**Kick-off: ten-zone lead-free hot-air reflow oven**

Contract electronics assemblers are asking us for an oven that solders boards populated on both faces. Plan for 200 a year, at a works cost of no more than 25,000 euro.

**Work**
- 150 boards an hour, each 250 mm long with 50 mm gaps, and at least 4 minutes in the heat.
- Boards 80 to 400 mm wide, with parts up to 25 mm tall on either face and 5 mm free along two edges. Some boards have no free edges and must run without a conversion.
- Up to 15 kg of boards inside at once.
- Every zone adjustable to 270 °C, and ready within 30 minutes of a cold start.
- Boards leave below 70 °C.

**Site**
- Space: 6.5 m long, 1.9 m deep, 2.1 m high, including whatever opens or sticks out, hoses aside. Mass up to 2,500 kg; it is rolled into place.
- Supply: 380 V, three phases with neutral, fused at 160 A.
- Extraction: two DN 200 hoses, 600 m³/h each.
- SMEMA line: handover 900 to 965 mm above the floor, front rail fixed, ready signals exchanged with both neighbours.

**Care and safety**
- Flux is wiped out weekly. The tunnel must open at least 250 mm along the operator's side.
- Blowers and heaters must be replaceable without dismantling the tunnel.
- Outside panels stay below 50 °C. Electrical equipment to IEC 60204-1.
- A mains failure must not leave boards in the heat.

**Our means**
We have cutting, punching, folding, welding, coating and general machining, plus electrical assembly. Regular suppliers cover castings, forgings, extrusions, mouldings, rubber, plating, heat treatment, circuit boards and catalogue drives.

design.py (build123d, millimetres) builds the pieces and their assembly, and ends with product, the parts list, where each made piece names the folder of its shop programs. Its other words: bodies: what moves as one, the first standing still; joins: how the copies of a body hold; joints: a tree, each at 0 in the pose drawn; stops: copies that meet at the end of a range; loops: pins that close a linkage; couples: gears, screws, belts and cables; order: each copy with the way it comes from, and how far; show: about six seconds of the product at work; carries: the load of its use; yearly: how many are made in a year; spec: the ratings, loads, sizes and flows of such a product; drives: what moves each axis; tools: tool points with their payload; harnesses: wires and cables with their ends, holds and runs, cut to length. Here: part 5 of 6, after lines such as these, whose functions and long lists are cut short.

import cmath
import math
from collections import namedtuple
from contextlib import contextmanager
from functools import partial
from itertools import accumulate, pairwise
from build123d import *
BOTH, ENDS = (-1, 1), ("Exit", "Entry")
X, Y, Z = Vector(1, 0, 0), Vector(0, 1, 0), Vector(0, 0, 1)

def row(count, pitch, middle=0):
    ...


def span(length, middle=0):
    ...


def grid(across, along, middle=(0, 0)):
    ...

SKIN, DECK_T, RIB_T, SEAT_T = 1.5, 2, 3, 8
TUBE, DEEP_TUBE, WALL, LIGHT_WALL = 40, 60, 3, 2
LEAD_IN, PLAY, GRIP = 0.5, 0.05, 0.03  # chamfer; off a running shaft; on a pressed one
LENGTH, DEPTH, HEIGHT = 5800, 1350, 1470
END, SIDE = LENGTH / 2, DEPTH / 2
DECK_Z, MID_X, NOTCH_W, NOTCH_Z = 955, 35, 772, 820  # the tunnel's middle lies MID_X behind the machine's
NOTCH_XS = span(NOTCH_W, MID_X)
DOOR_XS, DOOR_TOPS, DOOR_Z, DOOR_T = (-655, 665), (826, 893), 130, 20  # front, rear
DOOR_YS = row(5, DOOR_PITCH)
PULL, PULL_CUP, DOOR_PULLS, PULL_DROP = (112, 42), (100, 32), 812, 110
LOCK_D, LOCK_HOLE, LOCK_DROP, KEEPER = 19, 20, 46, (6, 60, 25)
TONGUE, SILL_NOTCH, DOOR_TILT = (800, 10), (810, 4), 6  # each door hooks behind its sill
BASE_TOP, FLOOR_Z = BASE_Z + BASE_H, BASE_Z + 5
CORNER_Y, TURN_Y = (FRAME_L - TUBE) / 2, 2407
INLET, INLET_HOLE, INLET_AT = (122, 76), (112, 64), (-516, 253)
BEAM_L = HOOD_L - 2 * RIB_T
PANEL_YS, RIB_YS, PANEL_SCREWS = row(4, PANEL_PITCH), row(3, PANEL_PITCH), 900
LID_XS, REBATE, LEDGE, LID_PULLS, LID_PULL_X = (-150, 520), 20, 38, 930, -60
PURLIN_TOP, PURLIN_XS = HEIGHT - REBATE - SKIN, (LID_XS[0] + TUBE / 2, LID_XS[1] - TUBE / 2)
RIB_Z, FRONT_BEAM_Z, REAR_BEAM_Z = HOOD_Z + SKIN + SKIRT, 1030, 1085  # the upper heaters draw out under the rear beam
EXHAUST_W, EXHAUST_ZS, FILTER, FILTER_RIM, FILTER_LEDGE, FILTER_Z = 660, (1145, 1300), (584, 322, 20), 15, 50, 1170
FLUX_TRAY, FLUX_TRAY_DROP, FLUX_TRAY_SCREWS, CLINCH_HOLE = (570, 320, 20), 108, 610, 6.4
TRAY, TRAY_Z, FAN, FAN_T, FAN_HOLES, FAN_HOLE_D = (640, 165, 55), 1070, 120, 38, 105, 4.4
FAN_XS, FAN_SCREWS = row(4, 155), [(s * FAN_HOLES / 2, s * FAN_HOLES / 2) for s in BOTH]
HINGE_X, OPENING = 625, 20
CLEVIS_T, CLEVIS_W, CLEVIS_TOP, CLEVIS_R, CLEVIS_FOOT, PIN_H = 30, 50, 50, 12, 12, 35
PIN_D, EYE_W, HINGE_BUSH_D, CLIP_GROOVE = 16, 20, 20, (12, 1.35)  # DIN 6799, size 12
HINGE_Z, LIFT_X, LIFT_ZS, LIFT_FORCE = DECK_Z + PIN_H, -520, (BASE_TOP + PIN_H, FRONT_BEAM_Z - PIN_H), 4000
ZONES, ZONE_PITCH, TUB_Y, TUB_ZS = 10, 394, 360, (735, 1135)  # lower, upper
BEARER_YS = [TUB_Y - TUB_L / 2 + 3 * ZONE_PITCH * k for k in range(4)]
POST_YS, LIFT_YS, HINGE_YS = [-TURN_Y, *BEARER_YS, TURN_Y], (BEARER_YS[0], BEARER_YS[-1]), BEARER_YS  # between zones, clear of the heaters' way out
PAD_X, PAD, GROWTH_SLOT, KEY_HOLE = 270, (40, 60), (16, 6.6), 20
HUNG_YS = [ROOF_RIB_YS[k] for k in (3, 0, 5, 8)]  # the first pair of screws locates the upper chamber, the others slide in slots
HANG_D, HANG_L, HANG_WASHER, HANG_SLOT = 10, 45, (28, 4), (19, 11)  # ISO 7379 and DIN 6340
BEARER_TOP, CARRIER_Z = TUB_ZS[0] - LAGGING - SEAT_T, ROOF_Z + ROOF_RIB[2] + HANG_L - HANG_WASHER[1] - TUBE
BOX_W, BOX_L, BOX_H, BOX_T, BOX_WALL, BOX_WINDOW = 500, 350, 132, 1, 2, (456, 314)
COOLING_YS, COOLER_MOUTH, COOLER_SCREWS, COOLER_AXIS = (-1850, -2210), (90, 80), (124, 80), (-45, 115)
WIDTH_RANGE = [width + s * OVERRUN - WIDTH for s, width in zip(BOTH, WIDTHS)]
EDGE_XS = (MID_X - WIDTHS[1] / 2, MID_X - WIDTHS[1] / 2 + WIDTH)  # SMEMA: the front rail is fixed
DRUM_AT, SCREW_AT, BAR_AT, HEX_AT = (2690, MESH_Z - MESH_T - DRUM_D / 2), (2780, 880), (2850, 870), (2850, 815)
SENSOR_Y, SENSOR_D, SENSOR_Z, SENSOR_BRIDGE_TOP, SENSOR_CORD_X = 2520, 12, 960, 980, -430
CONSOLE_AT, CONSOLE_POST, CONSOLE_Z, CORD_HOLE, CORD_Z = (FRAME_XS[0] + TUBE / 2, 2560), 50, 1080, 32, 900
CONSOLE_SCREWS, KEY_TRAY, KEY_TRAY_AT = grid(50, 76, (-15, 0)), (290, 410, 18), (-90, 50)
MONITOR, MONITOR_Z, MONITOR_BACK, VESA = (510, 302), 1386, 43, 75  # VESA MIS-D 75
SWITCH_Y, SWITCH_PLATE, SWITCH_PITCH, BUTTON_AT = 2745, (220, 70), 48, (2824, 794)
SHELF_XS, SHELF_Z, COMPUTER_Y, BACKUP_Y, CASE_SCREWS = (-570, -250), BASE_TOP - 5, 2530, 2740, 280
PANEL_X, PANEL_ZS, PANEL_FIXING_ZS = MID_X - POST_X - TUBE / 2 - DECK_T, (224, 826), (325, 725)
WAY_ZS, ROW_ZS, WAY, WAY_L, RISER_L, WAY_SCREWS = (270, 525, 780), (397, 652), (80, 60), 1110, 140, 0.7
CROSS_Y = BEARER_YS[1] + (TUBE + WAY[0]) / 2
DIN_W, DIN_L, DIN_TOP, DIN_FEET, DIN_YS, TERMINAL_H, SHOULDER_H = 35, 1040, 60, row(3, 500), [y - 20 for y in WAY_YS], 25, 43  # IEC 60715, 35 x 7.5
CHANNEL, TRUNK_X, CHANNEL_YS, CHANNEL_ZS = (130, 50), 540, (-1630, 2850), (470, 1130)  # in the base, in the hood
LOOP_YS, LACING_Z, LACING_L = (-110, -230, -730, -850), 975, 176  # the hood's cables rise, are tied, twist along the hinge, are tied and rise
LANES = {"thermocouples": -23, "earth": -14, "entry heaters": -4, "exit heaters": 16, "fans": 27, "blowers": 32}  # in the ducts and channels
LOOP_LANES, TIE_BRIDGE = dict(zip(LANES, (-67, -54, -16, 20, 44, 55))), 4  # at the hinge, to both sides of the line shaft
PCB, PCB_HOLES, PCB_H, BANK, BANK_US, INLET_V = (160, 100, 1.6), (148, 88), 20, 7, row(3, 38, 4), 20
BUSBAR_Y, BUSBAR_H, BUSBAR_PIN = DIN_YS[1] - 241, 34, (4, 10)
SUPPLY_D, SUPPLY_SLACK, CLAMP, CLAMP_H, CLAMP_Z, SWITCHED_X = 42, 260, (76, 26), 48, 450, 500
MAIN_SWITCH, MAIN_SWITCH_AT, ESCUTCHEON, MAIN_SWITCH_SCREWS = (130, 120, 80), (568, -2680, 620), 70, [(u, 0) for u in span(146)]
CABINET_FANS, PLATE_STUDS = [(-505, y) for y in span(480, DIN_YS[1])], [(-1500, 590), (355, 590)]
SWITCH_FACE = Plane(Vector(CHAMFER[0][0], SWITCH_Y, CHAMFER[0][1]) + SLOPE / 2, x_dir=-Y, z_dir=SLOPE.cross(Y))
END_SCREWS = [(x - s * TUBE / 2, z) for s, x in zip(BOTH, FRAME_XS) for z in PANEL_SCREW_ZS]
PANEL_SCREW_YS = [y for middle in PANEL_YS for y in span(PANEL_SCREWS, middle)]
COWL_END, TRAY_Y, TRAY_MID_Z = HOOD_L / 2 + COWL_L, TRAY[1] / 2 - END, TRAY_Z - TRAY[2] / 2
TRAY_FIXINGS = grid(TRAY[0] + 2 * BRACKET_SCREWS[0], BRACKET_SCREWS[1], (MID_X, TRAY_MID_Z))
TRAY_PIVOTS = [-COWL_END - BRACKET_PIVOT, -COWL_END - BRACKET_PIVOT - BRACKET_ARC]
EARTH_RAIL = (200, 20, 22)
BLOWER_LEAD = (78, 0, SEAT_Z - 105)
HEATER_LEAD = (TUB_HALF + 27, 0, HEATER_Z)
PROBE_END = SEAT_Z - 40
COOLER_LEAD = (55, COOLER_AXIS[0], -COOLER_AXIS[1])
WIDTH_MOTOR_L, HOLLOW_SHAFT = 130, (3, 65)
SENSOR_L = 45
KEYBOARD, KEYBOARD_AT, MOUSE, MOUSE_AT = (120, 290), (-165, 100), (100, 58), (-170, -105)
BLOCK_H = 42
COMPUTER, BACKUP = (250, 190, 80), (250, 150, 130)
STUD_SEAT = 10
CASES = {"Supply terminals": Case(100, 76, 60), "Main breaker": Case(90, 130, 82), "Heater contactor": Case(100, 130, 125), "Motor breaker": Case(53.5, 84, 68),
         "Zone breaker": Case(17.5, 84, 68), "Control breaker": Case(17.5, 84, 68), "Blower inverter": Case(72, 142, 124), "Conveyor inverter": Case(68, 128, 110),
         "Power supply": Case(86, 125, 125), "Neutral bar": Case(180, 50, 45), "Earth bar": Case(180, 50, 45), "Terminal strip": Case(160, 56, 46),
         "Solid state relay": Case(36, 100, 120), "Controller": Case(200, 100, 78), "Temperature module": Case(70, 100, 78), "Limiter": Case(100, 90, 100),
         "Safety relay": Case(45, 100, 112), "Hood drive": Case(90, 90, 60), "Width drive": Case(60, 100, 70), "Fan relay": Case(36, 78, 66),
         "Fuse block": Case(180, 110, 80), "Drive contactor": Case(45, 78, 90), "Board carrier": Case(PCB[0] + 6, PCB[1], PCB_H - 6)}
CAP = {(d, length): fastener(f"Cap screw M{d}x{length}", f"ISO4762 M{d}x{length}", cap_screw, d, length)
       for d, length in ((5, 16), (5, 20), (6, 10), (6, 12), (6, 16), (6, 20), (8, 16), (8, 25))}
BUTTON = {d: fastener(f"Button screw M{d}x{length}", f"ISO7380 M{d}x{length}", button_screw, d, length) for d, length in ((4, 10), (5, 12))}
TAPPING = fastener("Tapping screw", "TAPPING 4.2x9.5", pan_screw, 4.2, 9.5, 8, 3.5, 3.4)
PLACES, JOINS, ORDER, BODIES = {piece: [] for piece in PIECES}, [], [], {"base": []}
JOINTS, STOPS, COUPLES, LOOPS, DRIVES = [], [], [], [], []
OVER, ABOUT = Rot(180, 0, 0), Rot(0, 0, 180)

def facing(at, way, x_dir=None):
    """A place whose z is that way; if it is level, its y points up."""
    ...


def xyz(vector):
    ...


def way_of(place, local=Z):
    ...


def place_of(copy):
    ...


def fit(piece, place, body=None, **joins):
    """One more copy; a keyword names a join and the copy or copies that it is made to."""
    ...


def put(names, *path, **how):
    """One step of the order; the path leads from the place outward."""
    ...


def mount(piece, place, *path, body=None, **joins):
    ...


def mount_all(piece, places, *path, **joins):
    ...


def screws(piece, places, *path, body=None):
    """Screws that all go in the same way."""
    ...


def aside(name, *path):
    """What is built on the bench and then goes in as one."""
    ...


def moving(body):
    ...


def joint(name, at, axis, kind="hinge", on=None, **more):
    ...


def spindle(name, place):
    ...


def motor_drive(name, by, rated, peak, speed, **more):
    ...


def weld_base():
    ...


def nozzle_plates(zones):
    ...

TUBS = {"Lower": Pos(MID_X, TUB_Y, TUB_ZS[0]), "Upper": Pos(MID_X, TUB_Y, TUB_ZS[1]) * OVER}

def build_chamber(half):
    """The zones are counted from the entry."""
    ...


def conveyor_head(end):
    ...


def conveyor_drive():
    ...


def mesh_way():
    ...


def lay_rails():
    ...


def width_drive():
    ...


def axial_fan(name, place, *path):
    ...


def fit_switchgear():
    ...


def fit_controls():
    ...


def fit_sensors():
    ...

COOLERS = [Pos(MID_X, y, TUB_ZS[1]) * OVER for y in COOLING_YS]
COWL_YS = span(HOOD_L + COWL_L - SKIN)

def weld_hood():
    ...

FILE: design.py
def fit_cooling():
    nozzle_plates(COOLERS)
    roofs = [cooler * Pos(0, 0, -SKIN) for cooler in COOLERS]
    for k, cooler in enumerate(roofs, 1):
        axle_place = cooler * facing((0, *COOLER_LEAD[1:]), X)
        rotor = spindle(f"cooling blower {k}", axle_place)
        motor_drive(rotor, put([fit("Cooling blower", cooler), fit("Cooling rotor", axle_place, rotor)], Z * 400), 0.3, 0.5, 2600 * 6)
    screws(TAPPING, [cooler * Pos(x, y, -2) * OVER for cooler in roofs for x, y in grid(*COOLER_SCREWS)])
    filters = [Pos(MID_X, y, FILTER_Z) for y in COWL_YS]
    for k, place in enumerate(filters):
        tilt = {"at": xyz((place * Pos(FILTER[0] / 2, 0, SKIN)).position), "axis": xyz(Y), "angle": 8}
        put([fit("Flux filter", place * Pos(0, 0, SKIN), rests=[f"Filter ledge-{2 * k + n}" for n in (1, 2)])], -X * 18, -Z * 30, X * 35, -Z * 300, turn=tilt)
    mount_all("Flux tray", [place * Pos(0, 0, -FLUX_TRAY_DROP) for place in filters], -Z * 200)
    screws("Thumb screw", [place * Pos(x, 0, -BOX_T) * OVER for place in filters for x in span(FLUX_TRAY_SCREWS)])
    mount("Grommet", facing((MID_X, -COWL_END, TRAY_MID_Z), Y), -Y * 30, snap="Exit cowl end-1")
    top = Pos(MID_X, TRAY_Y, TRAY_Z) * OVER
    with aside("fan tray", -Y * 50):
        mount("Fan tray", top)
        for k, x in enumerate(FAN_XS, 1):
            axial_fan(f"exit fan {k}", top * Pos(x, 0, SKIN), -Z * 80)
        screws("Fan screw", [top * Pos(middle + x, y, 0) * OVER for middle in FAN_XS for x, y in FAN_SCREWS])
        for s, side in zip(BOTH, (Rot(0, 180, 0), Location())):
            mount("Fan bracket", Pos(MID_X + s * TRAY[0] / 2, -COWL_END, TRAY_MID_Z) * side, X * s * 30)
            screws(TAPPING, [facing((MID_X + s * (TRAY[0] / 2 + DECK_T), y, TRAY_MID_Z), X * s) for y in TRAY_PIVOTS])
    screws(TAPPING, [facing((x, -COWL_END - DECK_T, z), -Y) for x, z in TRAY_FIXINGS])


def pin_clevis(x, y, z, *onward):
    place = facing((x, y + CLEVIS_W / 2, z), -Y, -X)
    pin = mount("Clevis pin", place, Y * (CLEVIS_W + 15), *onward)
    mount("Retaining clip", place * Pos(0, 0, CLEVIS_W + 0.2), X * 22, snap=pin)


def hang_hood():
    hood = joint("hood", (HINGE_X, 0, HINGE_Z), Y, range=[0, OPENING])
    for k, y in enumerate(LIFT_YS, 1):
        foot = Pos(LIFT_X, y, LIFT_ZS[0])
        case = joint(f"actuator {k}", foot.position, Y, range=[0, 5])
        rod = joint(f"actuator rod {k}", (LIFT_X, y, LIFT_ZS[1]), Z, "slide", case, range=[0, 400])
        LOOPS.append({"between": [rod, hood], "at": [LIFT_X, y, LIFT_ZS[1]], "axis": xyz(Y)})
        put([fit("Actuator case", foot, case), fit("Actuator rod", foot, rod)], Z * 900)
        pin_clevis(LIFT_X, y, LIFT_ZS[0])
    torque = round(len(LIFT_YS) * LIFT_FORCE * (HINGE_X - LIFT_X) * math.cos(math.radians(OPENING)) / 1000, -2)
    motor_drive(hood, ["Actuator case-1", "Actuator rod-1"], torque, torque, 0.5, brake=True)  # the screws lock themselves
    with moving(hood), aside("hood", Z * 950):
        weld_hood()
        put([fit("Hinge bush", facing((HINGE_X, y - EYE_W / 2, HINGE_Z), Y), press=f"Hinge lug-{k}") for k, y in enumerate(HINGE_YS, 1)], Y * 30)
        with aside("upper chamber", -Z * 450):
            build_chamber("Upper")
        seats = [Pos(MID_X + s * PAD_X, y, CARRIER_Z + TUBE) for y in HUNG_YS for s in BOTH]
        mount_all("Hanger washer", seats, Z * 50)
        screws("Hanger screw", [seat * Pos(0, 0, HANG_WASHER[1]) for seat in seats], Z * 80)
        fit_cooling()
    mount_all("Hinge washer", [facing((HINGE_X, HINGE_YS[1] + s * (EYE_W / 2 + PLAY), HINGE_Z), Y * s) for s in BOTH], X * 100)
    for y in HINGE_YS:
        pin_clevis(HINGE_X, y, HINGE_Z, X * 100)
    with moving(hood):
        for y in LIFT_YS:
            pin_clevis(LIFT_X, y, LIFT_ZS[1], X * 100, Z * 282, X * 1200)


def fit_console():
    top = Pos(*CONSOLE_AT, CONSOLE_Z)
    shelf = mount("Keyboard tray", top, -X * 150)
    with aside("monitor", Z * 30, -X * 300):
        mount("Monitor bracket", top * Pos(0, 0, DECK_T))
        screen = top * Pos(MONITOR_BACK, 0, MONITOR_Z - CONSOLE_Z)
        mount("Monitor", screen, -X * 150)
        screws(BUTTON[4], [screen * facing((RIB_T, y, z), X) for y, z in grid(VESA, VESA)])
    screws(CAP[6, 12], [top * Pos(x, y, DECK_T + RIB_T) for x, y in CONSOLE_SCREWS])
    put([fit(piece, top * Pos(*at, DECK_T), rests=shelf) for piece, at in (("Keyboard", KEYBOARD_AT), ("Mouse", MOUSE_AT))], Z * 100)


def close_up():
    with moving("hood"):
        mount_all("Hood rear panel", [Pos(0, y, 0) for y in PANEL_YS], X * 250)
        screws(BUTTON[5], [Pos(PURLIN_XS[1], y, HEIGHT - REBATE) for y in PANEL_SCREW_YS])
        screws(BUTTON[5], [facing((SIDE, y, REAR_BEAM_Z + DEEP_TUBE / 2), X) for y in PANEL_SCREW_YS])
    for k, y in enumerate(PANEL_YS, 1):
        top = facing((sum(LID_XS) / 2, y, HEIGHT), -Z, Y)
        with moving(joint(f"lid {k}", top.position, Z, "slide", "hood", range=[0, 150], loose=True)), aside(f"lid {k}", Z * 100):
            lid = mount("Top lid", top)
            mount_all("Pull", [top * Pos(u, LID_PULL_X) for u in span(LID_PULLS)], Z * 30, snap=lid)
    for s, side, x, top in zip(BOTH, ("front", "rear"), DOOR_XS, DOOR_TOPS):
        for k, y in enumerate(DOOR_YS, 1):
            face, name, lock = facing((x, y, top), -X * s), f"{side} door {k}", f"{side} lock {k}"
            sill, barrel = (x, y, DOOR_Z), face * Pos(0, -LOCK_DROP)
            tilt = {"at": xyz(sill), "axis": xyz(Y * s), "angle": DOOR_TILT}
            with moving(joint(name, sill, Y * s, range=[0, DOOR_TILT], lifts_off=True, after={lock: 90})):
                piece = {(-1, DOOR_YS[-1]): "Console door", (1, DOOR_YS[0]): "Switch door"}.get((s, y), f"{side.capitalize()} door")
                leaf, = put([fit(piece, face)], Z * 15, X * s * 100, turn=tilt)
                mount_all("Pull", [face * Pos(u, -PULL_DROP) for u in span(DOOR_PULLS)], X * s * 30, snap=leaf)
                parts = put([fit("Lock body", barrel, press=leaf), fit("Lock cam", barrel, lock)], -X * s * 78, Y * (1 if y > 0 else -1) * (END + 50 - abs(y)))
                mount("Lock nut", barrel, X * s * 30)
                joint(lock, barrel.position, X * s, holds_by=parts)
    for s in BOTH:
        panel = mount("End panel", Pos(0, s * (END - DECK_T / 2), 0), Y * s * 50)
        screws(BUTTON[5], [facing((x, s * END, z), Y * s) for x, z in END_SCREWS])
        mount("Cable entry", facing((INLET_AT[0], s * END, INLET_AT[1]), -Y * s), Y * s * 30, snap=panel)


joint("width", (EDGE_XS[1], *BAR_AT), X, "slide", range=WIDTH_RANGE)
weld_base()
fit_switchgear()
fit_controls()
with aside("lower chamber", Z * 1400):
    build_chamber("Lower")
screws(CAP[6, 10], [Pos(MID_X + s * PAD_X, y, BEARER_TOP - WALL) * OVER for y in BEARER_YS for s in BOTH], -Z * 60, Y * LENGTH)
mesh_way()
conveyor_head(-1)
conveyor_head(1)
put([fit("Mesh belt", Pos(MID_X, 0, 0))], in_place="threaded")
lay_rails()
conveyor_drive()
width_drive()
fit_sensors()
hang_hood()
fit_console()
close_up()


# ---------------------------------------------------------------- wiring
# 380 V 3N 140 A: cable in two clamps ("Supply"), main switch with its handle in the rear door ("Switched supply"), supply terminals, main breaker 160 A, fuse block, then
#   contactor, comb busbar, 20 zone breakers, 20 solid-state relays: a heater each, 220 V 18 A, five to a harness ("... heaters")
#   behind the block's 25 A fuses:
#   motor breaker, two inverters: ten blowers each, 380 V 4 A, whose thermal contacts in series trip their inverter ("... blowers")
#   control breaker 1: cabinet fans, 220 V 0.3 A ("Cabinet fans"); fan relay: cooling blowers and exit fans, 220 V 1.4 A ("Hood fans")
#   control breaker 2, backup supply, 220 V 3.5 A: conveyor inverter ("Conveyor motor") and the 24 V supply; the open main switch or breaker shuts it off ("Backup off")
# 24 V 20 A, 0 V earthed at the supply ("24 V earth"): fused terminals, then controller, computer and monitor;
#   through the drive contactor: hood drive ("Actuator ...") and width drive ("Width motor")
# Earth: each heater, blower and fan has a wire of its own, to the cabinet's earth bar or to its chamber's, which two wires of 6 mm2 feed
# Inputs: thermocouples to the temperature modules, which call the relays through the driver board; each one's second element to its chamber's limiter;
#   switches, sensors and encoder to the controller; the hood moves only while its button is held
# SMEMA sockets: machine ready on pins 1 and 2, board available on 3 and 4; the controller gives its own signals by two relay outputs and reads the neighbours' ("Line signals")
# "Stop circuit": the stop buttons drop the safety relay (+24E: drive contactor, hood drive's enable), which only the start button resets,
#   and only if both contactors have opened ("Reset circuit");
#   then the hood interlock (+24H: inverters, width drive, fan relay); then both limiters, both blower inverters' run relays and the controller's heat relay
#   (+24S: contactor, driver board). The controller reads +24E, +24H, the limiters and the run relays
HARNESSES = []
BELOW, ABOVE, FRONT = *BOTH, 0
COLOURS = {"L1": "brown", "L2": "black", "L3": "grey", "N": "blue", "PE": "green-yellow", "0V": "white", "+24": "red", "U": "brown", "V": "black", "W": "grey"}
TERMINAL_X, OVER_Z, TWIST_SLACK, LIFT_TIE_YS = PANEL_X - DIN_TOP - TERMINAL_H, 610, 2, (-1440, 1640)


def on(copy, *at):
    return (place_of(copy) * Pos(*at)).position


def on_the_bench(copy):
    """The base is wired before the hood is hung, and the hood's ends are made while it is built."""
    return {"after": copy} if copy in BODIES["hood"] else {}


def trunking(run):
    """The duct or channel in which a run lies for most of its way."""
    lengths = {pair: math.dist(*pair) for pair in pairwise(run)}
    rooms = {"Wiring duct": (WAY_L, *WAY), "Long channel": (CHANNEL[0], CHANNEL_YS[1] - CHANNEL_YS[0], CHANNEL[1]), "Hood channel": (CHANNEL[0], BEAM_L, CHANNEL[1])}
    for piece, (w, length, h) in rooms.items() if sum(lengths.values()) > ZONE_PITCH + 1 else ():
        for k in range(1, len(PLACES[piece]) + 1):
            low, high = zip(*(sorted(pair) for pair in zip(on(f"{piece}-{k}", -w / 2, -length / 2, 0), on(f"{piece}-{k}", w / 2, length / 2, h))))
            clipped = {p: tuple(sorted(three)[1] for three in zip(low, p, high)) for p in run}
            if sum(math.dist(clipped[a], clipped[b]) for a, b in lengths if all(clipped[p][::2] == p[::2] for p in (a, b))) > 0.7 * sum(lengths.values()):
                return {"in": f"{piece}-{k}"}
    return {}


class Loom:
    """A harness. Each end is led along the cable ways toward their crossing, in the harness's lane; where the leads meet, they branch."""

    def __init__(self, name, across=0, above=8, flexed="sleeve", exposed=None, covered=None, after="Rest pad-1", lane=None):
        across, self.loop_x = LANES.get(lane, across), TRUNK_X + LOOP_LANES.get(lane, 0)
        self.flexed, self.exposed, self.covered = flexed, exposed or covered, covered  # the covers of what moves, of what comes within reach at the exit, and of the rest
        self.above, self.x, self.y, self.trunk_x = above, PANEL_X - 2 - above, CROSS_Y + across, TRUNK_X + across
        self.zs, self.leads, self.named, self.free, self.pins = [z + across for z in WAY_ZS], [], {}, {}, {}
        self.harness = {"name": name, "after": after, "ends": {}, "holds": {}, "runs": [], "wires": [], "cables": []}

    def duct(self, k, x, y, z):
        level = self.zs[k]
        return [*[(self.x, y, z)] * (abs(x - self.x) > WAY[1] / 2), (self.x, y, level), (self.x, self.y, level), (self.x, self.y, self.zs[1])]

    def front(self, *start):
        return self.duct(1, *start)

    def rear(self, x, y, z):
        level = CHANNEL_ZS[0] + 2 + self.above
        return [(self.trunk_x, y, z), (self.trunk_x, y, level), (self.trunk_x, self.y, level), (MID_X, self.y, level), (self.x, self.y, self.zs[1])]

    def hood(self, x, y, z):
        level, low = CHANNEL_ZS[1] + 2 + self.above, LACING_Z + self.above - 1
        ties = [self.tie(copy, (self.loop_x, at, low), Y) for copy, at in (("Loop bracket-1", LOOP_YS[2]), ("Lacing bar-1", LOOP_YS[1]))]
        length, rise = LOOP_YS[1] - LOOP_YS[2], (HINGE_X - self.loop_x) * math.radians(OPENING)
        self.free[frozenset(ties)] = round(math.hypot(length, rise)) + TWIST_SLACK
        drop = [(self.loop_x, LOOP_YS[0], at) for at in (low, NOTCH_Z)]
        return [*((self.trunk_x, *at) for at in ((y, z), (y, level), (LOOP_YS[3], level))), (self.loop_x, LOOP_YS[3], low), *ties, *drop, *self.rear(x, LOOP_YS[0], 0)[1:]]

    def tie(self, copy, at, along):
        self.named[at] = copy
        self.harness["holds"][copy] = {"tie": copy, "at": xyz(at), "along": xyz(along), **on_the_bench(copy)}
        return at

    def stick(self, copy, at, along):
        """A self-adhesive tie base."""
        self.named[at] = copy
        self.harness["holds"][copy] = {"by": "glue", "on": copy, "at": xyz(at), "along": xyz(along)}
        return at

    def clamp(self, copy):
        at = tuple(xyz(on(copy, 0, 0, CLAMP_H)))
        self.named[at] = copy
        self.harness["holds"][copy] = {"by": copy, "at": list(at), "along": xyz(way_of(place_of(copy), Y))}
        return at

    def lead(self, copy, words, points, way=None, nets=()):
        name, points = f"{copy} X{len(self.pins) + 1}", [tuple(xyz(p)) for p in points]
        self.harness["ends"][name], self.named[points[0]], self.pins[name] = words, name, list(nets)
        if "on" in words and copy not in BODIES["base"][:BODIES["base"].index("Rest pad-1")]:
            self.harness["after"] = "Sensor-1"  # the cabinet is wired first, the tunnel once it is in
        self.leads.append(points + [tuple(xyz(p)) for p in (way(*points[-1]) if way else ())])
        return name

    def end(self, copy, at, *moves, way=None, by="lead", **more):
        """An end on a bought unit; the moves lead from it to its cable way."""
        return self.lead(copy, {"on": copy, "by": by, "at": xyz(at), "out": xyz(moves[0].normalized()), **on_the_bench(copy), **more}, accumulate((Vector(at), *moves)), way)

    def unit(self, copy, side, u=0, pitch=5, by="ferrule"):
        """Terminals on the lower or upper face of a unit on a rail, or on the front of its upper shoulder."""
        case, k = CASES.get(copy.rpartition("-")[0]), (on(copy, 0, 0, 0).Z > WAY_ZS[1]) + (side != BELOW)
        at = on(copy, u, case.h / 2 - 5, SHOULDER_H) if side == FRONT else on(copy, u, side * (case.h / 2 if case else BUSBAR_H), TERMINAL_H)
        return self.end(copy, at, *[-X * 30] * (side == FRONT), Z * (self.zs[k] - at.Z), way=partial(self.duct, k), by=by, row=xyz(Y), pitch=pitch, fitted_in_place=True)

    def relay(self, n, u):
        """A load terminal of a solid-state relay."""
        copy, case = f"Solid state relay-{n}", CASES["Solid state relay"]
        at = on(copy, u, case.h / 2 - 12, case.depth - 10)
        return self.end(copy, at, Z * (self.zs[1] - at.Z), way=self.front, by="ferrule", row=xyz(Y))

    def socket(self, ref, nets, k, *places):
        points = [(place_of("Board carrier-1") * Pos(u, v, TERMINAL_H)).position for u, v in places]
        return self.lead(ref, {"board": "Relay driver board-1", "ref": ref, "keyed": "coding pins"}, [*points, (TERMINAL_X, points[-1].Y, self.zs[k])], partial(self.duct, k), nets)

    def pin(self, end, net):
        """On a bar or strip each wire has a terminal of its own."""
        nets = self.pins[end]
        if net not in nets or " bar-" in end or " strip-" in end:
            nets.append(net)
        return str(len(nets) - nets[::-1].index(net))

    def wires(self, ends, mm2, amps, nets, kind=""):
        """From each end on to the next."""
        for net in nets.split():
            colour = next((colour for start, colour in COLOURS.items() if net.startswith(start)), "orange")
            self.harness["wires"] += [[net, *(f"{end}.{self.pin(end, net)}" for end in pair), f"{mm2} mm2 {colour} {kind}".strip(), amps] for pair in pairwise(ends)]

    def earths(self, bar, ends, mm2, kind=""):
        """A wire from the bar to each end, so that taking one unit out leaves the others earthed."""
        for end in ends:
            self.wires([bar, end], mm2, 0, "PE", kind)

    def chamber_bar(self, upper, u):
        copy = f"Chamber earth bar-{1 + upper}"
        return self.end(copy, on(copy, u, 0, EARTH_RAIL[2]), X * 45, *[Z * 170] * upper, way=self.hood if upper else self.rear, by="screw", row=xyz(Y), pitch=6)

    def cable(self, ends, kind, d, amps, nets=""):
        for a, b in pairwise(ends):
            colours = ("brown", "blue", "black", "white", "grey", "pink", "violet", "orange")
            cores = [[net, self.pin(a, net), self.pin(b, net), COLOURS["PE"] if net == "PE" else colour, amps] for net, colour in zip(nets.split(), colours)]
            self.harness["cables"].append({"kind": f"{len(cores)}x{kind}" if cores else kind, "d": d, "from": a, "to": b, **({"cores": cores} if cores else {"amps": amps})})

    def tree(self):
        """Each point's neighbours, without the stretches that lead to no end."""
        links = {p: set() for lead in self.leads for p in lead}
        for a, b in {pair for lead in self.leads for pair in pairwise(lead)}:
            for p, q in pairwise(sorted((p for p in links if math.dist(a, p) + math.dist(p, b) - math.dist(a, b) < 1e-6), key=partial(math.dist, a))):
                links[p].add(q)
                links[q].add(p)
        while stub := next((p for p in links if len(links[p]) == 1 and self.named.get(p) not in self.pins), None):
            links[links.pop(stub).pop()].remove(stub)
        return links

    def __enter__(self):
        return self

    def __exit__(self, *error):
        links = self.tree()
        for k, p in enumerate((p for p in links if len(links[p]) > 2), 1):
            ways = [(Vector(q) - Vector(p)).normalized() for q in sorted(links[p])]
            self.named[p] = f"branch {k}"
            self.harness["holds"][f"branch {k}"] = {"at": xyz(p), "along": xyz(min(ways, key=lambda way: min(way.dot(other) for other in ways)))}
        for start in self.named:
            for run in ([start, p] for p in sorted(links[start])):
                while run[-1] not in self.named:
                    run += links[run[-1]] - {run[-2]}
                if start < run[-1]:
                    length = self.free.get(frozenset((start, run[-1])))
                    corners = [xyz(p) for a, p, b in zip(run, run[1:], run[2:]) if math.dist(a, p) + math.dist(p, b) - math.dist(a, b) > 1e-6]
                    via = [self.named[start], *[length] * bool(length), *corners, self.named[run[-1]]]
                    cover = self.flexed if length else self.exposed if any(y < -COWL_END for _, y, _ in run) else self.covered
                    self.harness["runs"].append({"via": via, **({"cover": cover} if cover else {}), **({} if length else {"dressed": True, **trunking(run)})})
        HARNESSES.append({word: value for word, value in self.harness.items() if value})


def link(name, units, mm2, amps, nets, across=0, above=8, kind=""):
    """Single wires from unit to unit on the mounting plates."""
    with Loom(name, across, above) as loom:
        loom.wires([loom.unit(*unit, by="screw" if mm2 > 10 else "ferrule") for unit in units], mm2, amps, nets, kind)


def wire_mains():
    phases, heavy = "L1 L2 L3", {"above": 14, "kind": "silicone"}
    x, y, z = xyz(on("Main switch-1", 0, 0, CLAMP_H))
    low, (line_z, load_z), poles = INLET_AT[1], span(MAIN_SWITCH[1], z), {"by": "screw", "row": xyz(Y), "pitch": 24}
    with Loom("Supply", flexed=None) as loom:
        inlet, first, second, top = (INLET_AT[0], -END, low), loom.clamp("Cable clamp-1"), loom.clamp("Cable clamp-2"), (x, y, line_z)
        works = loom.lead("Works", {"by": "open", "at": list(inlet), "out": xyz(Y)}, [inlet, first, (INLET_AT[0], y, low), (x, y, low), second])
        switch = loom.end("Main switch-1", top, Z * (CLAMP_Z - line_z), **poles)
        loom.free = {frozenset(pair): round(math.dist(*pair)) + slack for pair, slack in zip(pairwise((inlet, first, second, top)), (0, SUPPLY_SLACK, -2))}
        cores = [[net, str(k), str(k), COLOURS[net], amps] for k, (net, amps) in enumerate({"L1": 140, "L2": 140, "L3": 140, "N": 127, "PE": 0}.items(), 1)]
        loom.harness["cables"].append({"kind": "5x70 silicone power cable", "d": SUPPLY_D, "from": works, "to": switch, "cores": cores})
    with Loom("Switched supply", covered="conduit 34") as loom:
        terminals, floor = on("Supply terminals-1", 0, -CASES["Supply terminals"].h / 2, TERMINAL_H), FLOOR_Z + SKIN + SUPPLY_D / 2 + 2
        bay = [loom.clamp("Cable clamp-3"), (SWITCHED_X, 200 - TURN_Y, low), *((across, 400 - TURN_Y, floor) for across in span(-500)),
               (LIFT_X - 50, LIFT_YS[0] - 200, low), (LIFT_X - 60, LIFT_YS[0] + 60, low), (TERMINAL_X, terminals.Y, low)]
        ends = [loom.end("Main switch-1", (x, y, load_z), Z * 150, Vector(SWITCHED_X - x, 150, 0), Z * (low - load_z - 150), way=lambda *start: bay, **poles),
                loom.end("Supply terminals-1", terminals, Z * (low - terminals.Z), by="screw", row=xyz(Y), pitch=20)]
        for mm2, amps, nets in ((50, 140, phases), (50, 127, "N"), (25, 0, "PE")):  # the neutral carries a whole phase while the other two rest
            loom.wires(ends, mm2, amps, nets, "silicone")
    link("Main feed", [("Supply terminals-1", ABOVE, 20, 20), ("Main breaker-1", BELOW, 0, 30)], 50, 140, phases, above=DIN_TOP + TERMINAL_H - 2, kind="silicone")
    link("Neutral feed", [("Supply terminals-1", ABOVE, -20), ("Neutral bar-1", BELOW, 80)], 50, 127, "N", -14, **heavy)
    link("Earth feed", [("Supply terminals-1", ABOVE, -40), ("Earth bar-1", BELOW, 80)], 25, 0, "PE", -28, **heavy)
    link("Block feed", [("Main breaker-1", ABOVE, 0, 30), ("Fuse block-1", ABOVE, 35, 30)], 50, 140, "L1A L2A L3A", 20, **heavy)
    link("Contactor feed", [("Fuse block-1", BELOW, 35, 30), ("Heater contactor-1", BELOW, -20, 22)], 50, 127, "L1A L2A L3A", 10, **heavy)
    link("Busbar feed", [("Heater contactor-1", ABOVE, -20, 22), ("Comb busbar-1", ABOVE, 0, 20)], 50, 127, "L1H L2H L3H", 20, **heavy)
    with Loom("Control feed", 15) as loom:
        loom.wires([loom.unit("Fuse block-1", ABOVE, -40, 12), loom.unit("Motor breaker-1", ABOVE, 0, 18)], 6, 8, "L1T L2T L3T")
        taps = loom.unit("Fuse block-1", ABOVE, -74, 12)
        for k in (1, 2):
            loom.wires([taps, loom.unit(f"Control breaker-{k}", ABOVE, by="screw")], 6, 4, f"L{k}T")
    with Loom("Inverter feed", 5, 12) as loom:
        inverters = [loom.unit(f"Blower inverter-{k}", ABOVE, 0, 8) for k in (1, 2)]
        loom.wires([loom.unit("Motor breaker-1", BELOW, 0, 18), *inverters], 1.5, 8, "L1M L2M L3M")
        loom.earths(loom.unit("Earth bar-1", FRONT, 80), inverters, 1.5)
    for name, u, by in (("Backup input", -30, "C13"), ("Backup output", 30, "screw")):
        with Loom(name, 10, 16) as loom:
            at = on("Backup supply-1", -90, u, BACKUP[2])
            backup = loom.end("Backup supply-1", at, Z * (OVER_Z - at.Z), way=loom.front, by=by, row=xyz(X))
            if u < 0:
                for net, unit in (("L2C", ("Control breaker-2", BELOW)), ("N", ("Neutral bar-1", BELOW, -80)), ("PE", ("Earth bar-1", FRONT, 60))):
                    loom.wires([loom.unit(*unit), backup], 1, 4, net)
            else:
                loads = [loom.unit("Conveyor inverter-1", ABOVE, 0, 8), loom.unit("Power supply-1", BELOW, 0, 8)]
                loom.wires([backup, *loads], 1, 3.5, "L2B NB")
                loom.earths(loom.unit("Earth bar-1", ABOVE, -55), loads, 1.5)
    with Loom("Backup off", -18, 16) as loom:
        at = on("Backup supply-1", -90, 60, BACKUP[2])
        backup = loom.end("Backup supply-1", at, Z * (OVER_Z - at.Z), way=loom.front, by="screw", row=xyz(X))
        tie = loom.stick("Inner post-7", (NOTCH_XS[1] + TUBE + 2, -TURN_Y, load_z + 50), Y)
        switch = loom.end("Main switch-1", (x - 30, y + 55, load_z), Z * 50, X * (tie[0] - x + 30), way=lambda *start: [tie, *loom.rear(0, CHANNEL_YS[0] + 60, tie[2])], by="screw", row=xyz(Y), pitch=6)
        for k, pair in enumerate(pairwise([backup, loom.unit("Main breaker-1", ABOVE, 41, 4), switch, backup]), 1):
            loom.wires(pair, 0.5, 0.01, f"OFF{k}")
    with Loom("Frame earth", 0, 30) as loom:
        stud = loom.end("Earth stud-1", on("Earth stud-1", 0, 0, STUD_SEAT), -Y * 90, Z * (loom.zs[0] - BASE_TOP - STUD_SEAT), way=partial(loom.duct, 0), by="ring M6")
        loom.wires([loom.unit("Earth bar-1", ABOVE, -30, by="screw"), stud], 25, 0, "PE", "flex")
    for k, name in enumerate(("Supply", "Power")):
        with Loom(f"{name} plate earth", -24, 20) as loom:
            copy = f"Earth stud-{k + 2}"
            at = on(copy, 0, 0, STUD_SEAT)
            stud = loom.end(copy, at, Y * 70, -X * 70, Z * (loom.zs[1] - at.Z), way=loom.front, by="ring M6")
            loom.wires([loom.unit("Earth bar-1", BELOW, -66 - 14 * k, by="screw"), stud], 25, 0, "PE", "flex")
    with Loom("Hood earth", above=4, lane="earth") as loom:
        stud = loom.end("Earth stud-4", on("Earth stud-4", 0, 0, STUD_SEAT), -X * 50, Y * 50, way=loom.hood, by="ring M6")
        loom.wires([loom.unit("Earth bar-1", ABOVE, 30), stud], 6, 0, "PE", "flex")

def wire_zones(half):
    """Channels 1 to 10 are the lower zones, 11 to 20 the upper."""
    upper = half == "Upper"
    numbers, up = range(1 + upper * ZONES, 1 + (1 + upper) * ZONES), way_of(TUBS[half])
    for n in numbers:
        with Loom(f"Relay feed {n}", 30 - 6 * (n % 5), 28 + 6 * (n // 5)) as loom:
            loom.wires([loom.unit(f"Zone breaker-{n}", BELOW), loom.relay(n, 9)], 6, 18.2, f"L{(n - 1) % 3 + 1}Z{n}", "silicone")
    for k, (lane, group) in enumerate((("entry heaters", numbers[:ZONES // 2]), ("exit heaters", numbers[ZONES // 2:]))):
        with Loom(f"{half} {lane}", above=19 if upper else 38, flexed="conduit 26", lane=lane) as loom:
            neutral, *earthed = (loom.unit(f"{name} bar-1", BELOW, row(4, -35)[2 * upper + k], 7) for name in ("Neutral", "Earth"))
            for n in group:
                heater = loom.end(f"Heater-{n}", on(f"Heater-{n}", *HEATER_LEAD), X * 34, *[Z * 170] * upper, way=loom.hood if upper else loom.rear, by="screw", row=xyz(Y), pitch=8)
                loom.wires([loom.relay(n, -9), heater], 6, 18.2, f"L{(n - 1) % 3 + 1}R{n}", "silicone")
                loom.wires([neutral, heater], 6, 18.2, "N", "silicone")
                earthed.append(heater)
            loom.earths(loom.chamber_bar(upper, 77 - 38 * k), earthed, 6, "silicone")
    with Loom(f"{half} blowers", above=6 if upper else 24, lane="blowers") as loom:
        motors = [loom.end(f"Blower motor-{n}", on(f"Blower motor-{n}", *BLOWER_LEAD), X * 50, way=loom.hood if upper else loom.rear, by="screw", row=xyz(Y), pitch=8) for n in numbers]
        output, trip = (loom.unit(f"Blower inverter-{1 + upper}", *where) for where in ((BELOW, 16, 8), (ABOVE, 27)))
        loom.wires([*motors, output], 1, 4, " ".join(phase + half[0] for phase in "UVW"), "silicone")
        loom.earths(loom.chamber_bar(upper, -15), [*motors, output], 1, "silicone")
        for k, pair in enumerate(pairwise([trip, *motors, trip])):
            loom.wires(pair, 0.5, 0.01, f"TRIP{half[0]}{k}", "silicone")
    with Loom(f"{half} thermocouples", above=10 if upper else 26, lane="thermocouples") as loom:
        way, modules, limiter = loom.hood if upper else loom.rear, {}, loom.unit(f"Limiter-{1 + upper}", FRONT, 0, 4)
        for n in numbers:
            k, at = (n - 1) // BANK + 1, on(f"Thermocouple-{n}", 0, 0, PROBE_END)
            modules[k] = modules.get(k) or loom.unit(f"Temperature module-{k}", ABOVE, (k == 2) * (18 - 32 * upper), 4)
            probe = loom.end(f"Thermocouple-{n}", at, -up * 40, way=way)
            for end, net in ((modules[k], "K"), (limiter, "KL")):
                loom.cable([probe, end], "0.22 screened PTFE thermocouple cable", 3, 0, f"{net}{n}+ {net}{n}-")


def wire_board():
    for k, u in enumerate(BANK_US):
        numbers = range(k * BANK + 1, (k + 1) * BANK + 1)
        with Loom(f"Module {k + 1}", 5 * k, 20) as loom:
            nets = [*(f"HEAT{n}" for n in numbers), "0V"]
            loom.wires([loom.unit(f"Temperature module-{k + 1}", BELOW), loom.socket(f"J{k + 2}", nets, 1, (u, PCB[1] / 2))], 0.25, 0.01, " ".join(nets))
        with Loom(f"Relay bank {k + 1}", 10 * (k - 1)) as loom:
            socket = loom.socket(f"J{k + 5}", ["VBUS", *(f"SSR{n}" for n in reversed(numbers))], 0, (u, -PCB[1] / 2))
            relays = {n: loom.unit(f"Solid state relay-{n}", BELOW, 0, 18) for n in numbers if n <= 2 * ZONES}
            loom.wires([*relays.values(), socket], 0.25, 0.1, "VBUS")
            for n, relay in relays.items():
                loom.wires([socket, relay], 0.25, 0.02, f"SSR{n}")


def wire_controls():
    inverters = ["Blower inverter-1", "Blower inverter-2", "Conveyor inverter-1"]
    link("24 V feed", [("Power supply-1", ABOVE, 0, 8), ("Terminal strip-1", BELOW, 60, 6)], 4, 15, "+24V 0V", -10, 24)
    with Loom("24 V earth", -4, 24) as loom:
        ends = [loom.unit("Power supply-1", FRONT, 24), loom.unit("Earth bar-1", ABOVE, -75)]
        loom.harness["wires"].append(["0V>PE", *(f"{end}.1" for end in ends), "4 mm2 green-yellow", 0])
    with Loom("24 V units", -12) as loom:
        strip = loom.unit("Terminal strip-1", ABOVE, 45, 6)
        line, load = (loom.unit("Drive contactor-1", side, -7, 15) for side in (FRONT, BELOW))
        for k, (copy, u, mm2, amps) in enumerate((("Controller-1", 85, 0.75, 1), ("Limiter-1", 30, 0.75, 0.2), ("Limiter-2", 30, 0.75, 0.2), ("Safety relay-1", 15, 0.75, 2),
                                                  ("Hood drive-1", 35, 1.5, 8.5), ("Width drive-1", 22, 0.75, 2.5)), 1):
            unit, switched = loom.unit(copy, BELOW, u), " drive-" in copy
            loom.wires([strip, line if switched else unit], mm2, amps, f"+24F{k}")
            if switched:
                loom.wires([load, unit], mm2, amps, f"+24D{k}")
            loom.wires([strip, unit], mm2, amps, "0V")
    with Loom("Stop circuit", 12, 20) as loom:
        relay, controller = loom.unit("Safety relay-1", BELOW, -6, 4), loom.unit("Controller-1", ABOVE)
        stops = [loom.end(copy, at, Z * (OVER_Z - at.Z), way=loom.front, by="screw", row=xyz(Y), pitch=6)
                 for copy in ("Contact block-5", "Contact block-6") for at in [on(copy, -8, 0, -BLOCK_H)]]
        for k, pair in enumerate(pairwise([relay, *stops, relay]), 1):
            loom.wires(pair, 0.75, 0.05, f"STOPA{k} STOPB{k}")
        interlock = loom.end("Hood interlock-1", on("Hood interlock-1", 0, 0, 0), Z * (loom.zs[2] - DECK_Z), way=partial(loom.duct, 2))
        inlet = loom.socket("J1", ["+24S", "0V"], 1, (-PCB[0] / 2, INLET_V), (-PCB[0] / 2 - 50, INLET_V))
        drives, limiters = [loom.unit(copy, BELOW, -12, 4) for copy in inverters], [loom.unit(f"Limiter-{k}", BELOW, -20) for k in (1, 2)]
        loom.wires([relay, loom.unit("Hood drive-1", FRONT, 20), interlock], 0.75, 1.5, "+24E 0V")
        loom.wires([relay, controller], 0.75, 0.01, "+24E")
        loom.wires([loom.unit("Safety relay-1", FRONT, 14), loom.unit("Drive contactor-1", BELOW, 17, 4)], 0.75, 0.3, "+24E 0V")
        loom.wires([*drives, controller, interlock, loom.unit("Width drive-1", FRONT, 15)], 0.75, 1.4, "+24H 0V")
        for net, ends in (("+24H", [controller, limiters[0]]), ("+24K", limiters), ("+24L", [limiters[1], controller, drives[0]]), ("+24M", drives[:2]), ("+24R", [drives[1], controller])):
            loom.wires(ends, 0.75, 1.3, net)
        coil = loom.unit("Heater contactor-1", BELOW, 44)
        loom.wires([controller, inlet, coil], 0.75, 1.3, "+24S")
        loom.wires([relay, inlet, coil], 0.75, 1.3, "0V")
    with Loom("Reset circuit", 24, 12) as loom:
        relay, at = loom.unit("Safety relay-1", FRONT), on("Contact block-1", -13, 6, -BLOCK_H)
        start = loom.end("Contact block-1", at, SWITCH_FACE.z_dir * -70, -Z * 240, way=loom.front, by="screw", row=xyz(Y), pitch=6)
        for k, pair in enumerate(pairwise([relay, start, loom.unit("Drive contactor-1", FRONT, 17, 4), loom.unit("Heater contactor-1", FRONT, 44), relay]), 1):
            loom.wires(pair, 0.75, 0.05, f"RESET{k}")
    with Loom("Commands", -5, 14) as loom:
        controller = loom.unit("Controller-1", ABOVE, -70)
        for *unit, nets in (("Hood drive-1", FRONT, -20, "RAISE LOWER"), ("Width drive-1", FRONT, -15, "STEP DIRECTION"), ("Fan relay-1", BELOW, -10, "FANS 0V")):  # FANS is switched from +24H
            loom.wires([controller, loom.unit(*unit)], 0.5, 0.05, nets)
    with Loom("Inverter bus", -15, 6) as loom:
        loom.cable([*(loom.unit(copy, BELOW, -27, 4) for copy in inverters), loom.unit("Controller-1", BELOW, 65, 4)], "0.25 screened cable", 4, 0, "BUSA BUSB")
    with Loom("Switches", 18, 12) as loom:
        controller, switches = loom.unit("Controller-1", BELOW, -80), []
        for k, net in enumerate(("START", "MODE", "OPEN", "SHUT"), 1):
            copy = f"Contact block-{k}"
            at = on(copy, 0, 6, -BLOCK_H)
            switches.append(loom.end(copy, at, way_of(place_of(copy)) * -60, Y * (SWITCH_Y - SWITCH_PLATE[0] / 2 - at.Y), -Z * 240, way=loom.front, by="screw", row=xyz(Y), pitch=8))
            loom.wires([switches[-1], controller], 0.5, 0.01, net)
        loom.wires([*switches, controller], 0.5, 0.04, "+24I")
    for end, u, numbers in zip(ENDS, (-58, -34), ((1,), (2, 3, 4))):
        with Loom(f"{end} sensors", -5, 10) as loom:
            controller = loom.unit("Controller-1", BELOW, u, 4)
            for k in numbers:
                at = on(f"Sensor-{k}", 0, 0, SENSOR_L)
                sensor = loom.end(f"Sensor-{k}", at, Z * 40, X * (SENSOR_CORD_X - at.X), -Z * 200, way=loom.front)
                loom.cable([sensor, controller], "0.25 PTFE cable", 3.5, 0.03, f"+24I{k} RETURN{k} SENSOR{k}")
    with Loom("Line signals", 4, 30) as loom:
        controller = loom.unit("Controller-1", ABOVE, 55, 4)
        for k, nets in enumerate(("+24I5 READY BOARDA BOARDB", "READYA READYB +24I6 BOARD"), 1):  # exit, entry
            at = on(f"Line socket-{k}", 0, 0, -24)
            socket = loom.end(f"Line socket-{k}", at, -Z * 20, -X * 70, Z * (OVER_Z + 20 - at.Z), way=loom.front)
            loom.cable([socket, controller], "0.25 cable", 4.5, 0.05, nets)
    with Loom("Tower light", -10, 6) as loom:
        tower = loom.end("Tower pole-1", on("Tower pole-1", 0, 0, -10), -Z * 340, way=loom.rear)
        loom.cable([tower, loom.unit("Controller-1", BELOW, 0, 4)], "0.34 cable", 5, 0.2, "RED 0V AMBER GREEN BUZZER")


def wire_motors():
    with Loom("Cabinet fans", -20) as loom:
        fans = [loom.end(copy, at, Y * 30, Z * (loom.zs[0] - at.Z), way=partial(loom.duct, 0)) for copy in ("Fan frame-2", "Fan frame-1") for at in [on(copy, 0, FAN / 2, FAN_T / 2)]]
        loom.wires([*fans, loom.unit("Control breaker-1", BELOW), loom.unit("Fan relay-1", BELOW, 13)], 1, 1.4, "L1C")
        loom.wires([*fans, loom.unit("Neutral bar-1", FRONT, 40)], 1, 0.3, "N")
        loom.earths(loom.unit("Earth bar-1", ABOVE, 15), fans, 1)
    with Loom("Hood fans", above=6, flexed="conduit 8", exposed="sleeve", lane="fans") as loom:
        fans = [loom.end(f"Fan frame-{k}", on(f"Fan frame-{k}", math.copysign(FAN / 2, x), -30, TRAY[2] / 2 - SKIN), X * math.copysign(16, x), Y * 38,
                         -X * (x + math.copysign(FAN / 2 + 16, x)), Y * 130, way=loom.hood) for k, x in enumerate(FAN_XS, len(CABINET_FANS) + 1)]
        fans += [loom.end(f"Cooling blower-{k}", on(f"Cooling blower-{k}", *COOLER_LEAD), X * 50, way=loom.hood, by="screw", row=xyz(Y), pitch=6) for k in (2, 1)]
        for net, unit in (("L1F", ("Fan relay-1", BELOW, 4)), ("N", ("Neutral bar-1", FRONT, 60))):
            loom.wires([*fans, loom.unit(*unit)], 0.75, 1.4, net, "silicone")
        loom.earths(loom.chamber_bar(True, -72), [*fans, loom.unit("Earth bar-1", ABOVE)], 0.75, "silicone")
    for name, u, unit, kind, d, amps, nets in (("Conveyor motor", -12, ("Conveyor inverter-1", BELOW, 16, 6), "0.5 screened cable", 5.5, 0.7, "UC VC WC PE"),
                                               ("Conveyor encoder", 12, ("Controller-1", BELOW, 25, 4), "0.14 screened cable", 4, 0.05, "+24I 0V TRACKA TRACKB")):
        with Loom(name, -20 - u / 2, 6) as loom:
            at = on("Conveyor motor-1", u, -70, -120)
            loom.cable([loom.unit(*unit), loom.end("Conveyor motor-1", at, Z * (loom.zs[1] - at.Z), way=loom.front)], kind, d, amps, nets)
    with Loom("Width motor", -20) as loom:
        at = on("Width motor-1", 0, -28.5, WIDTH_MOTOR_L - 10)
        motor = loom.end("Width motor-1", at, Z * (OVER_Z - at.Z), way=loom.front)
        ends = [loom.unit("Width drive-1", BELOW, -10, 4), motor]
        loom.cable(ends, "0.5 cable", 5, 2, "UW VW WW")
        loom.cable(ends, "0.14 screened cable", 4.5, 0.03, "HALL+ HALL- HALLA HALLB HALLC")
    for k, (s, y) in enumerate(zip(BOTH, LIFT_TIE_YS), 1):
        with Loom(f"Actuator {k}", -25) as loom:
            copy = f"Actuator case-{k}"
            at = on(copy, 0, -s * 32, 50)
            tie = loom.tie(f"Gear rail-{2 + s}", (PANEL_X - DIN_TOP - 3, y, ROW_ZS[0] - 15), Y)
            down = [(tie[0], y - s * 45, z) for z in (tie[2], loom.zs[0])]
            motor = loom.lead(copy, {"on": copy, "by": "lead", "at": xyz(at), "out": xyz(-Y * s)}, [at, tie, *down], partial(loom.duct, 0))
            loom.free[frozenset([tuple(xyz(at)), tie])] = round(math.dist(xyz(at), tie)) + 25
            ends = [loom.unit("Hood drive-1", BELOW, 35 - 30 * k), motor]
            loom.wires(ends, 1, 4, f"M{k}A M{k}B", "flex")
            loom.wires(ends, 0.25, 0.02, f"HALL{k}+ HALL{k}- PULSE{k}", "flex")


def wire_console():
    def socket(loom, x, y, by, *moves, top=OVER_Z, way=None):
        at = on("Computer-1", x, y, COMPUTER[2])
        return loom.end("Computer-1", at, Z * (top - at.Z), *moves, way=way, by=by, row=xyz(Y))

    def down_the_post(across, to_x, x, y, z):
        y = CONSOLE_AT[1] + across
        return [(CONSOLE_AT[0], y, CONSOLE_Z + 50), (CONSOLE_AT[0], y, CORD_Z), (to_x, y, CORD_Z)]

    post_y, shelf_x = CONSOLE_AT[1] - COMPUTER_Y, sum(SHELF_XS) / 2
    for copy, at, moves, across, x, by, d in (("Monitor-1", (-13, 20, -85), [-Z * 100], 2, -110, "HDMI", 5),
                                              ("Keyboard-1", (KEYBOARD[0] / 2, -90, 8), [X * 30, Vector(25, 0, 40)], 7, -90, "USB-A", 3),
                                              ("Mouse-1", (MOUSE[0] / 2, 0, 8), [X * 30, Vector(30, 30, 40)], -7, -70, "USB-A", 3)):
        with Loom(f"{copy[:-2]} cord") as loom:
            device = loom.end(copy, on(copy, *at), *moves, way=partial(down_the_post, across, shelf_x + x), by=by if by == "HDMI" else "lead", row=xyz(Y))
            loom.cable([device, socket(loom, x, post_y + across, by, top=CORD_Z)], f"{by.removesuffix('-A')} cable", d, 0.1)
    with Loom("Console supply", 22, 6) as loom:
        strip, x = loom.unit("Terminal strip-1", ABOVE, -40, 6), shelf_x - 130
        monitor = loom.end("Monitor-1", on("Monitor-1", -13, -20, -85), -Z * 100, by="barrel",
                           way=lambda *start: down_the_post(-3, x, *start) + [(x, CONSOLE_AT[1] - 3, OVER_Z), *loom.front(x, CONSOLE_AT[1] - 3, OVER_Z)])
        for k, end in enumerate((monitor, socket(loom, -90, -70, "pluggable 5.08 2", way=loom.front)), 7):
            loom.cable([strip, end], "0.75 cable", 4.5, 1.7, f"+24F{k} 0V")
    with Loom("Network", -28, 6) as loom:
        at = on("Controller-1", 47, -CASES["Controller"].h / 2, TERMINAL_H)
        controller = loom.end("Controller-1", at, Z * (loom.zs[1] - at.Z), way=loom.front, by="RJ45", row=xyz(Y))
        loom.cable([controller, socket(loom, -90, -30, "RJ45", way=loom.front)], "Cat6", 5.5, 0)
    with Loom("Computer button") as loom:
        at, header = on("Contact block-7", 0, 0, -BLOCK_H), on("Computer-1", -120, 75, 0)
        button = loom.end("Contact block-7", at, X * (header.X - at.X), Y * (header.Y - at.Y), by="screw", row=xyz(Y), pitch=8)
        loom.wires([button, socket(loom, -120, 75, "pluggable 3.81 2", top=at.Z)], 0.5, 0.01, "POWER 0V")


wire_mains()
wire_zones("Lower")
wire_zones("Upper")
wire_board()
wire_controls()
wire_motors()
wire_console()
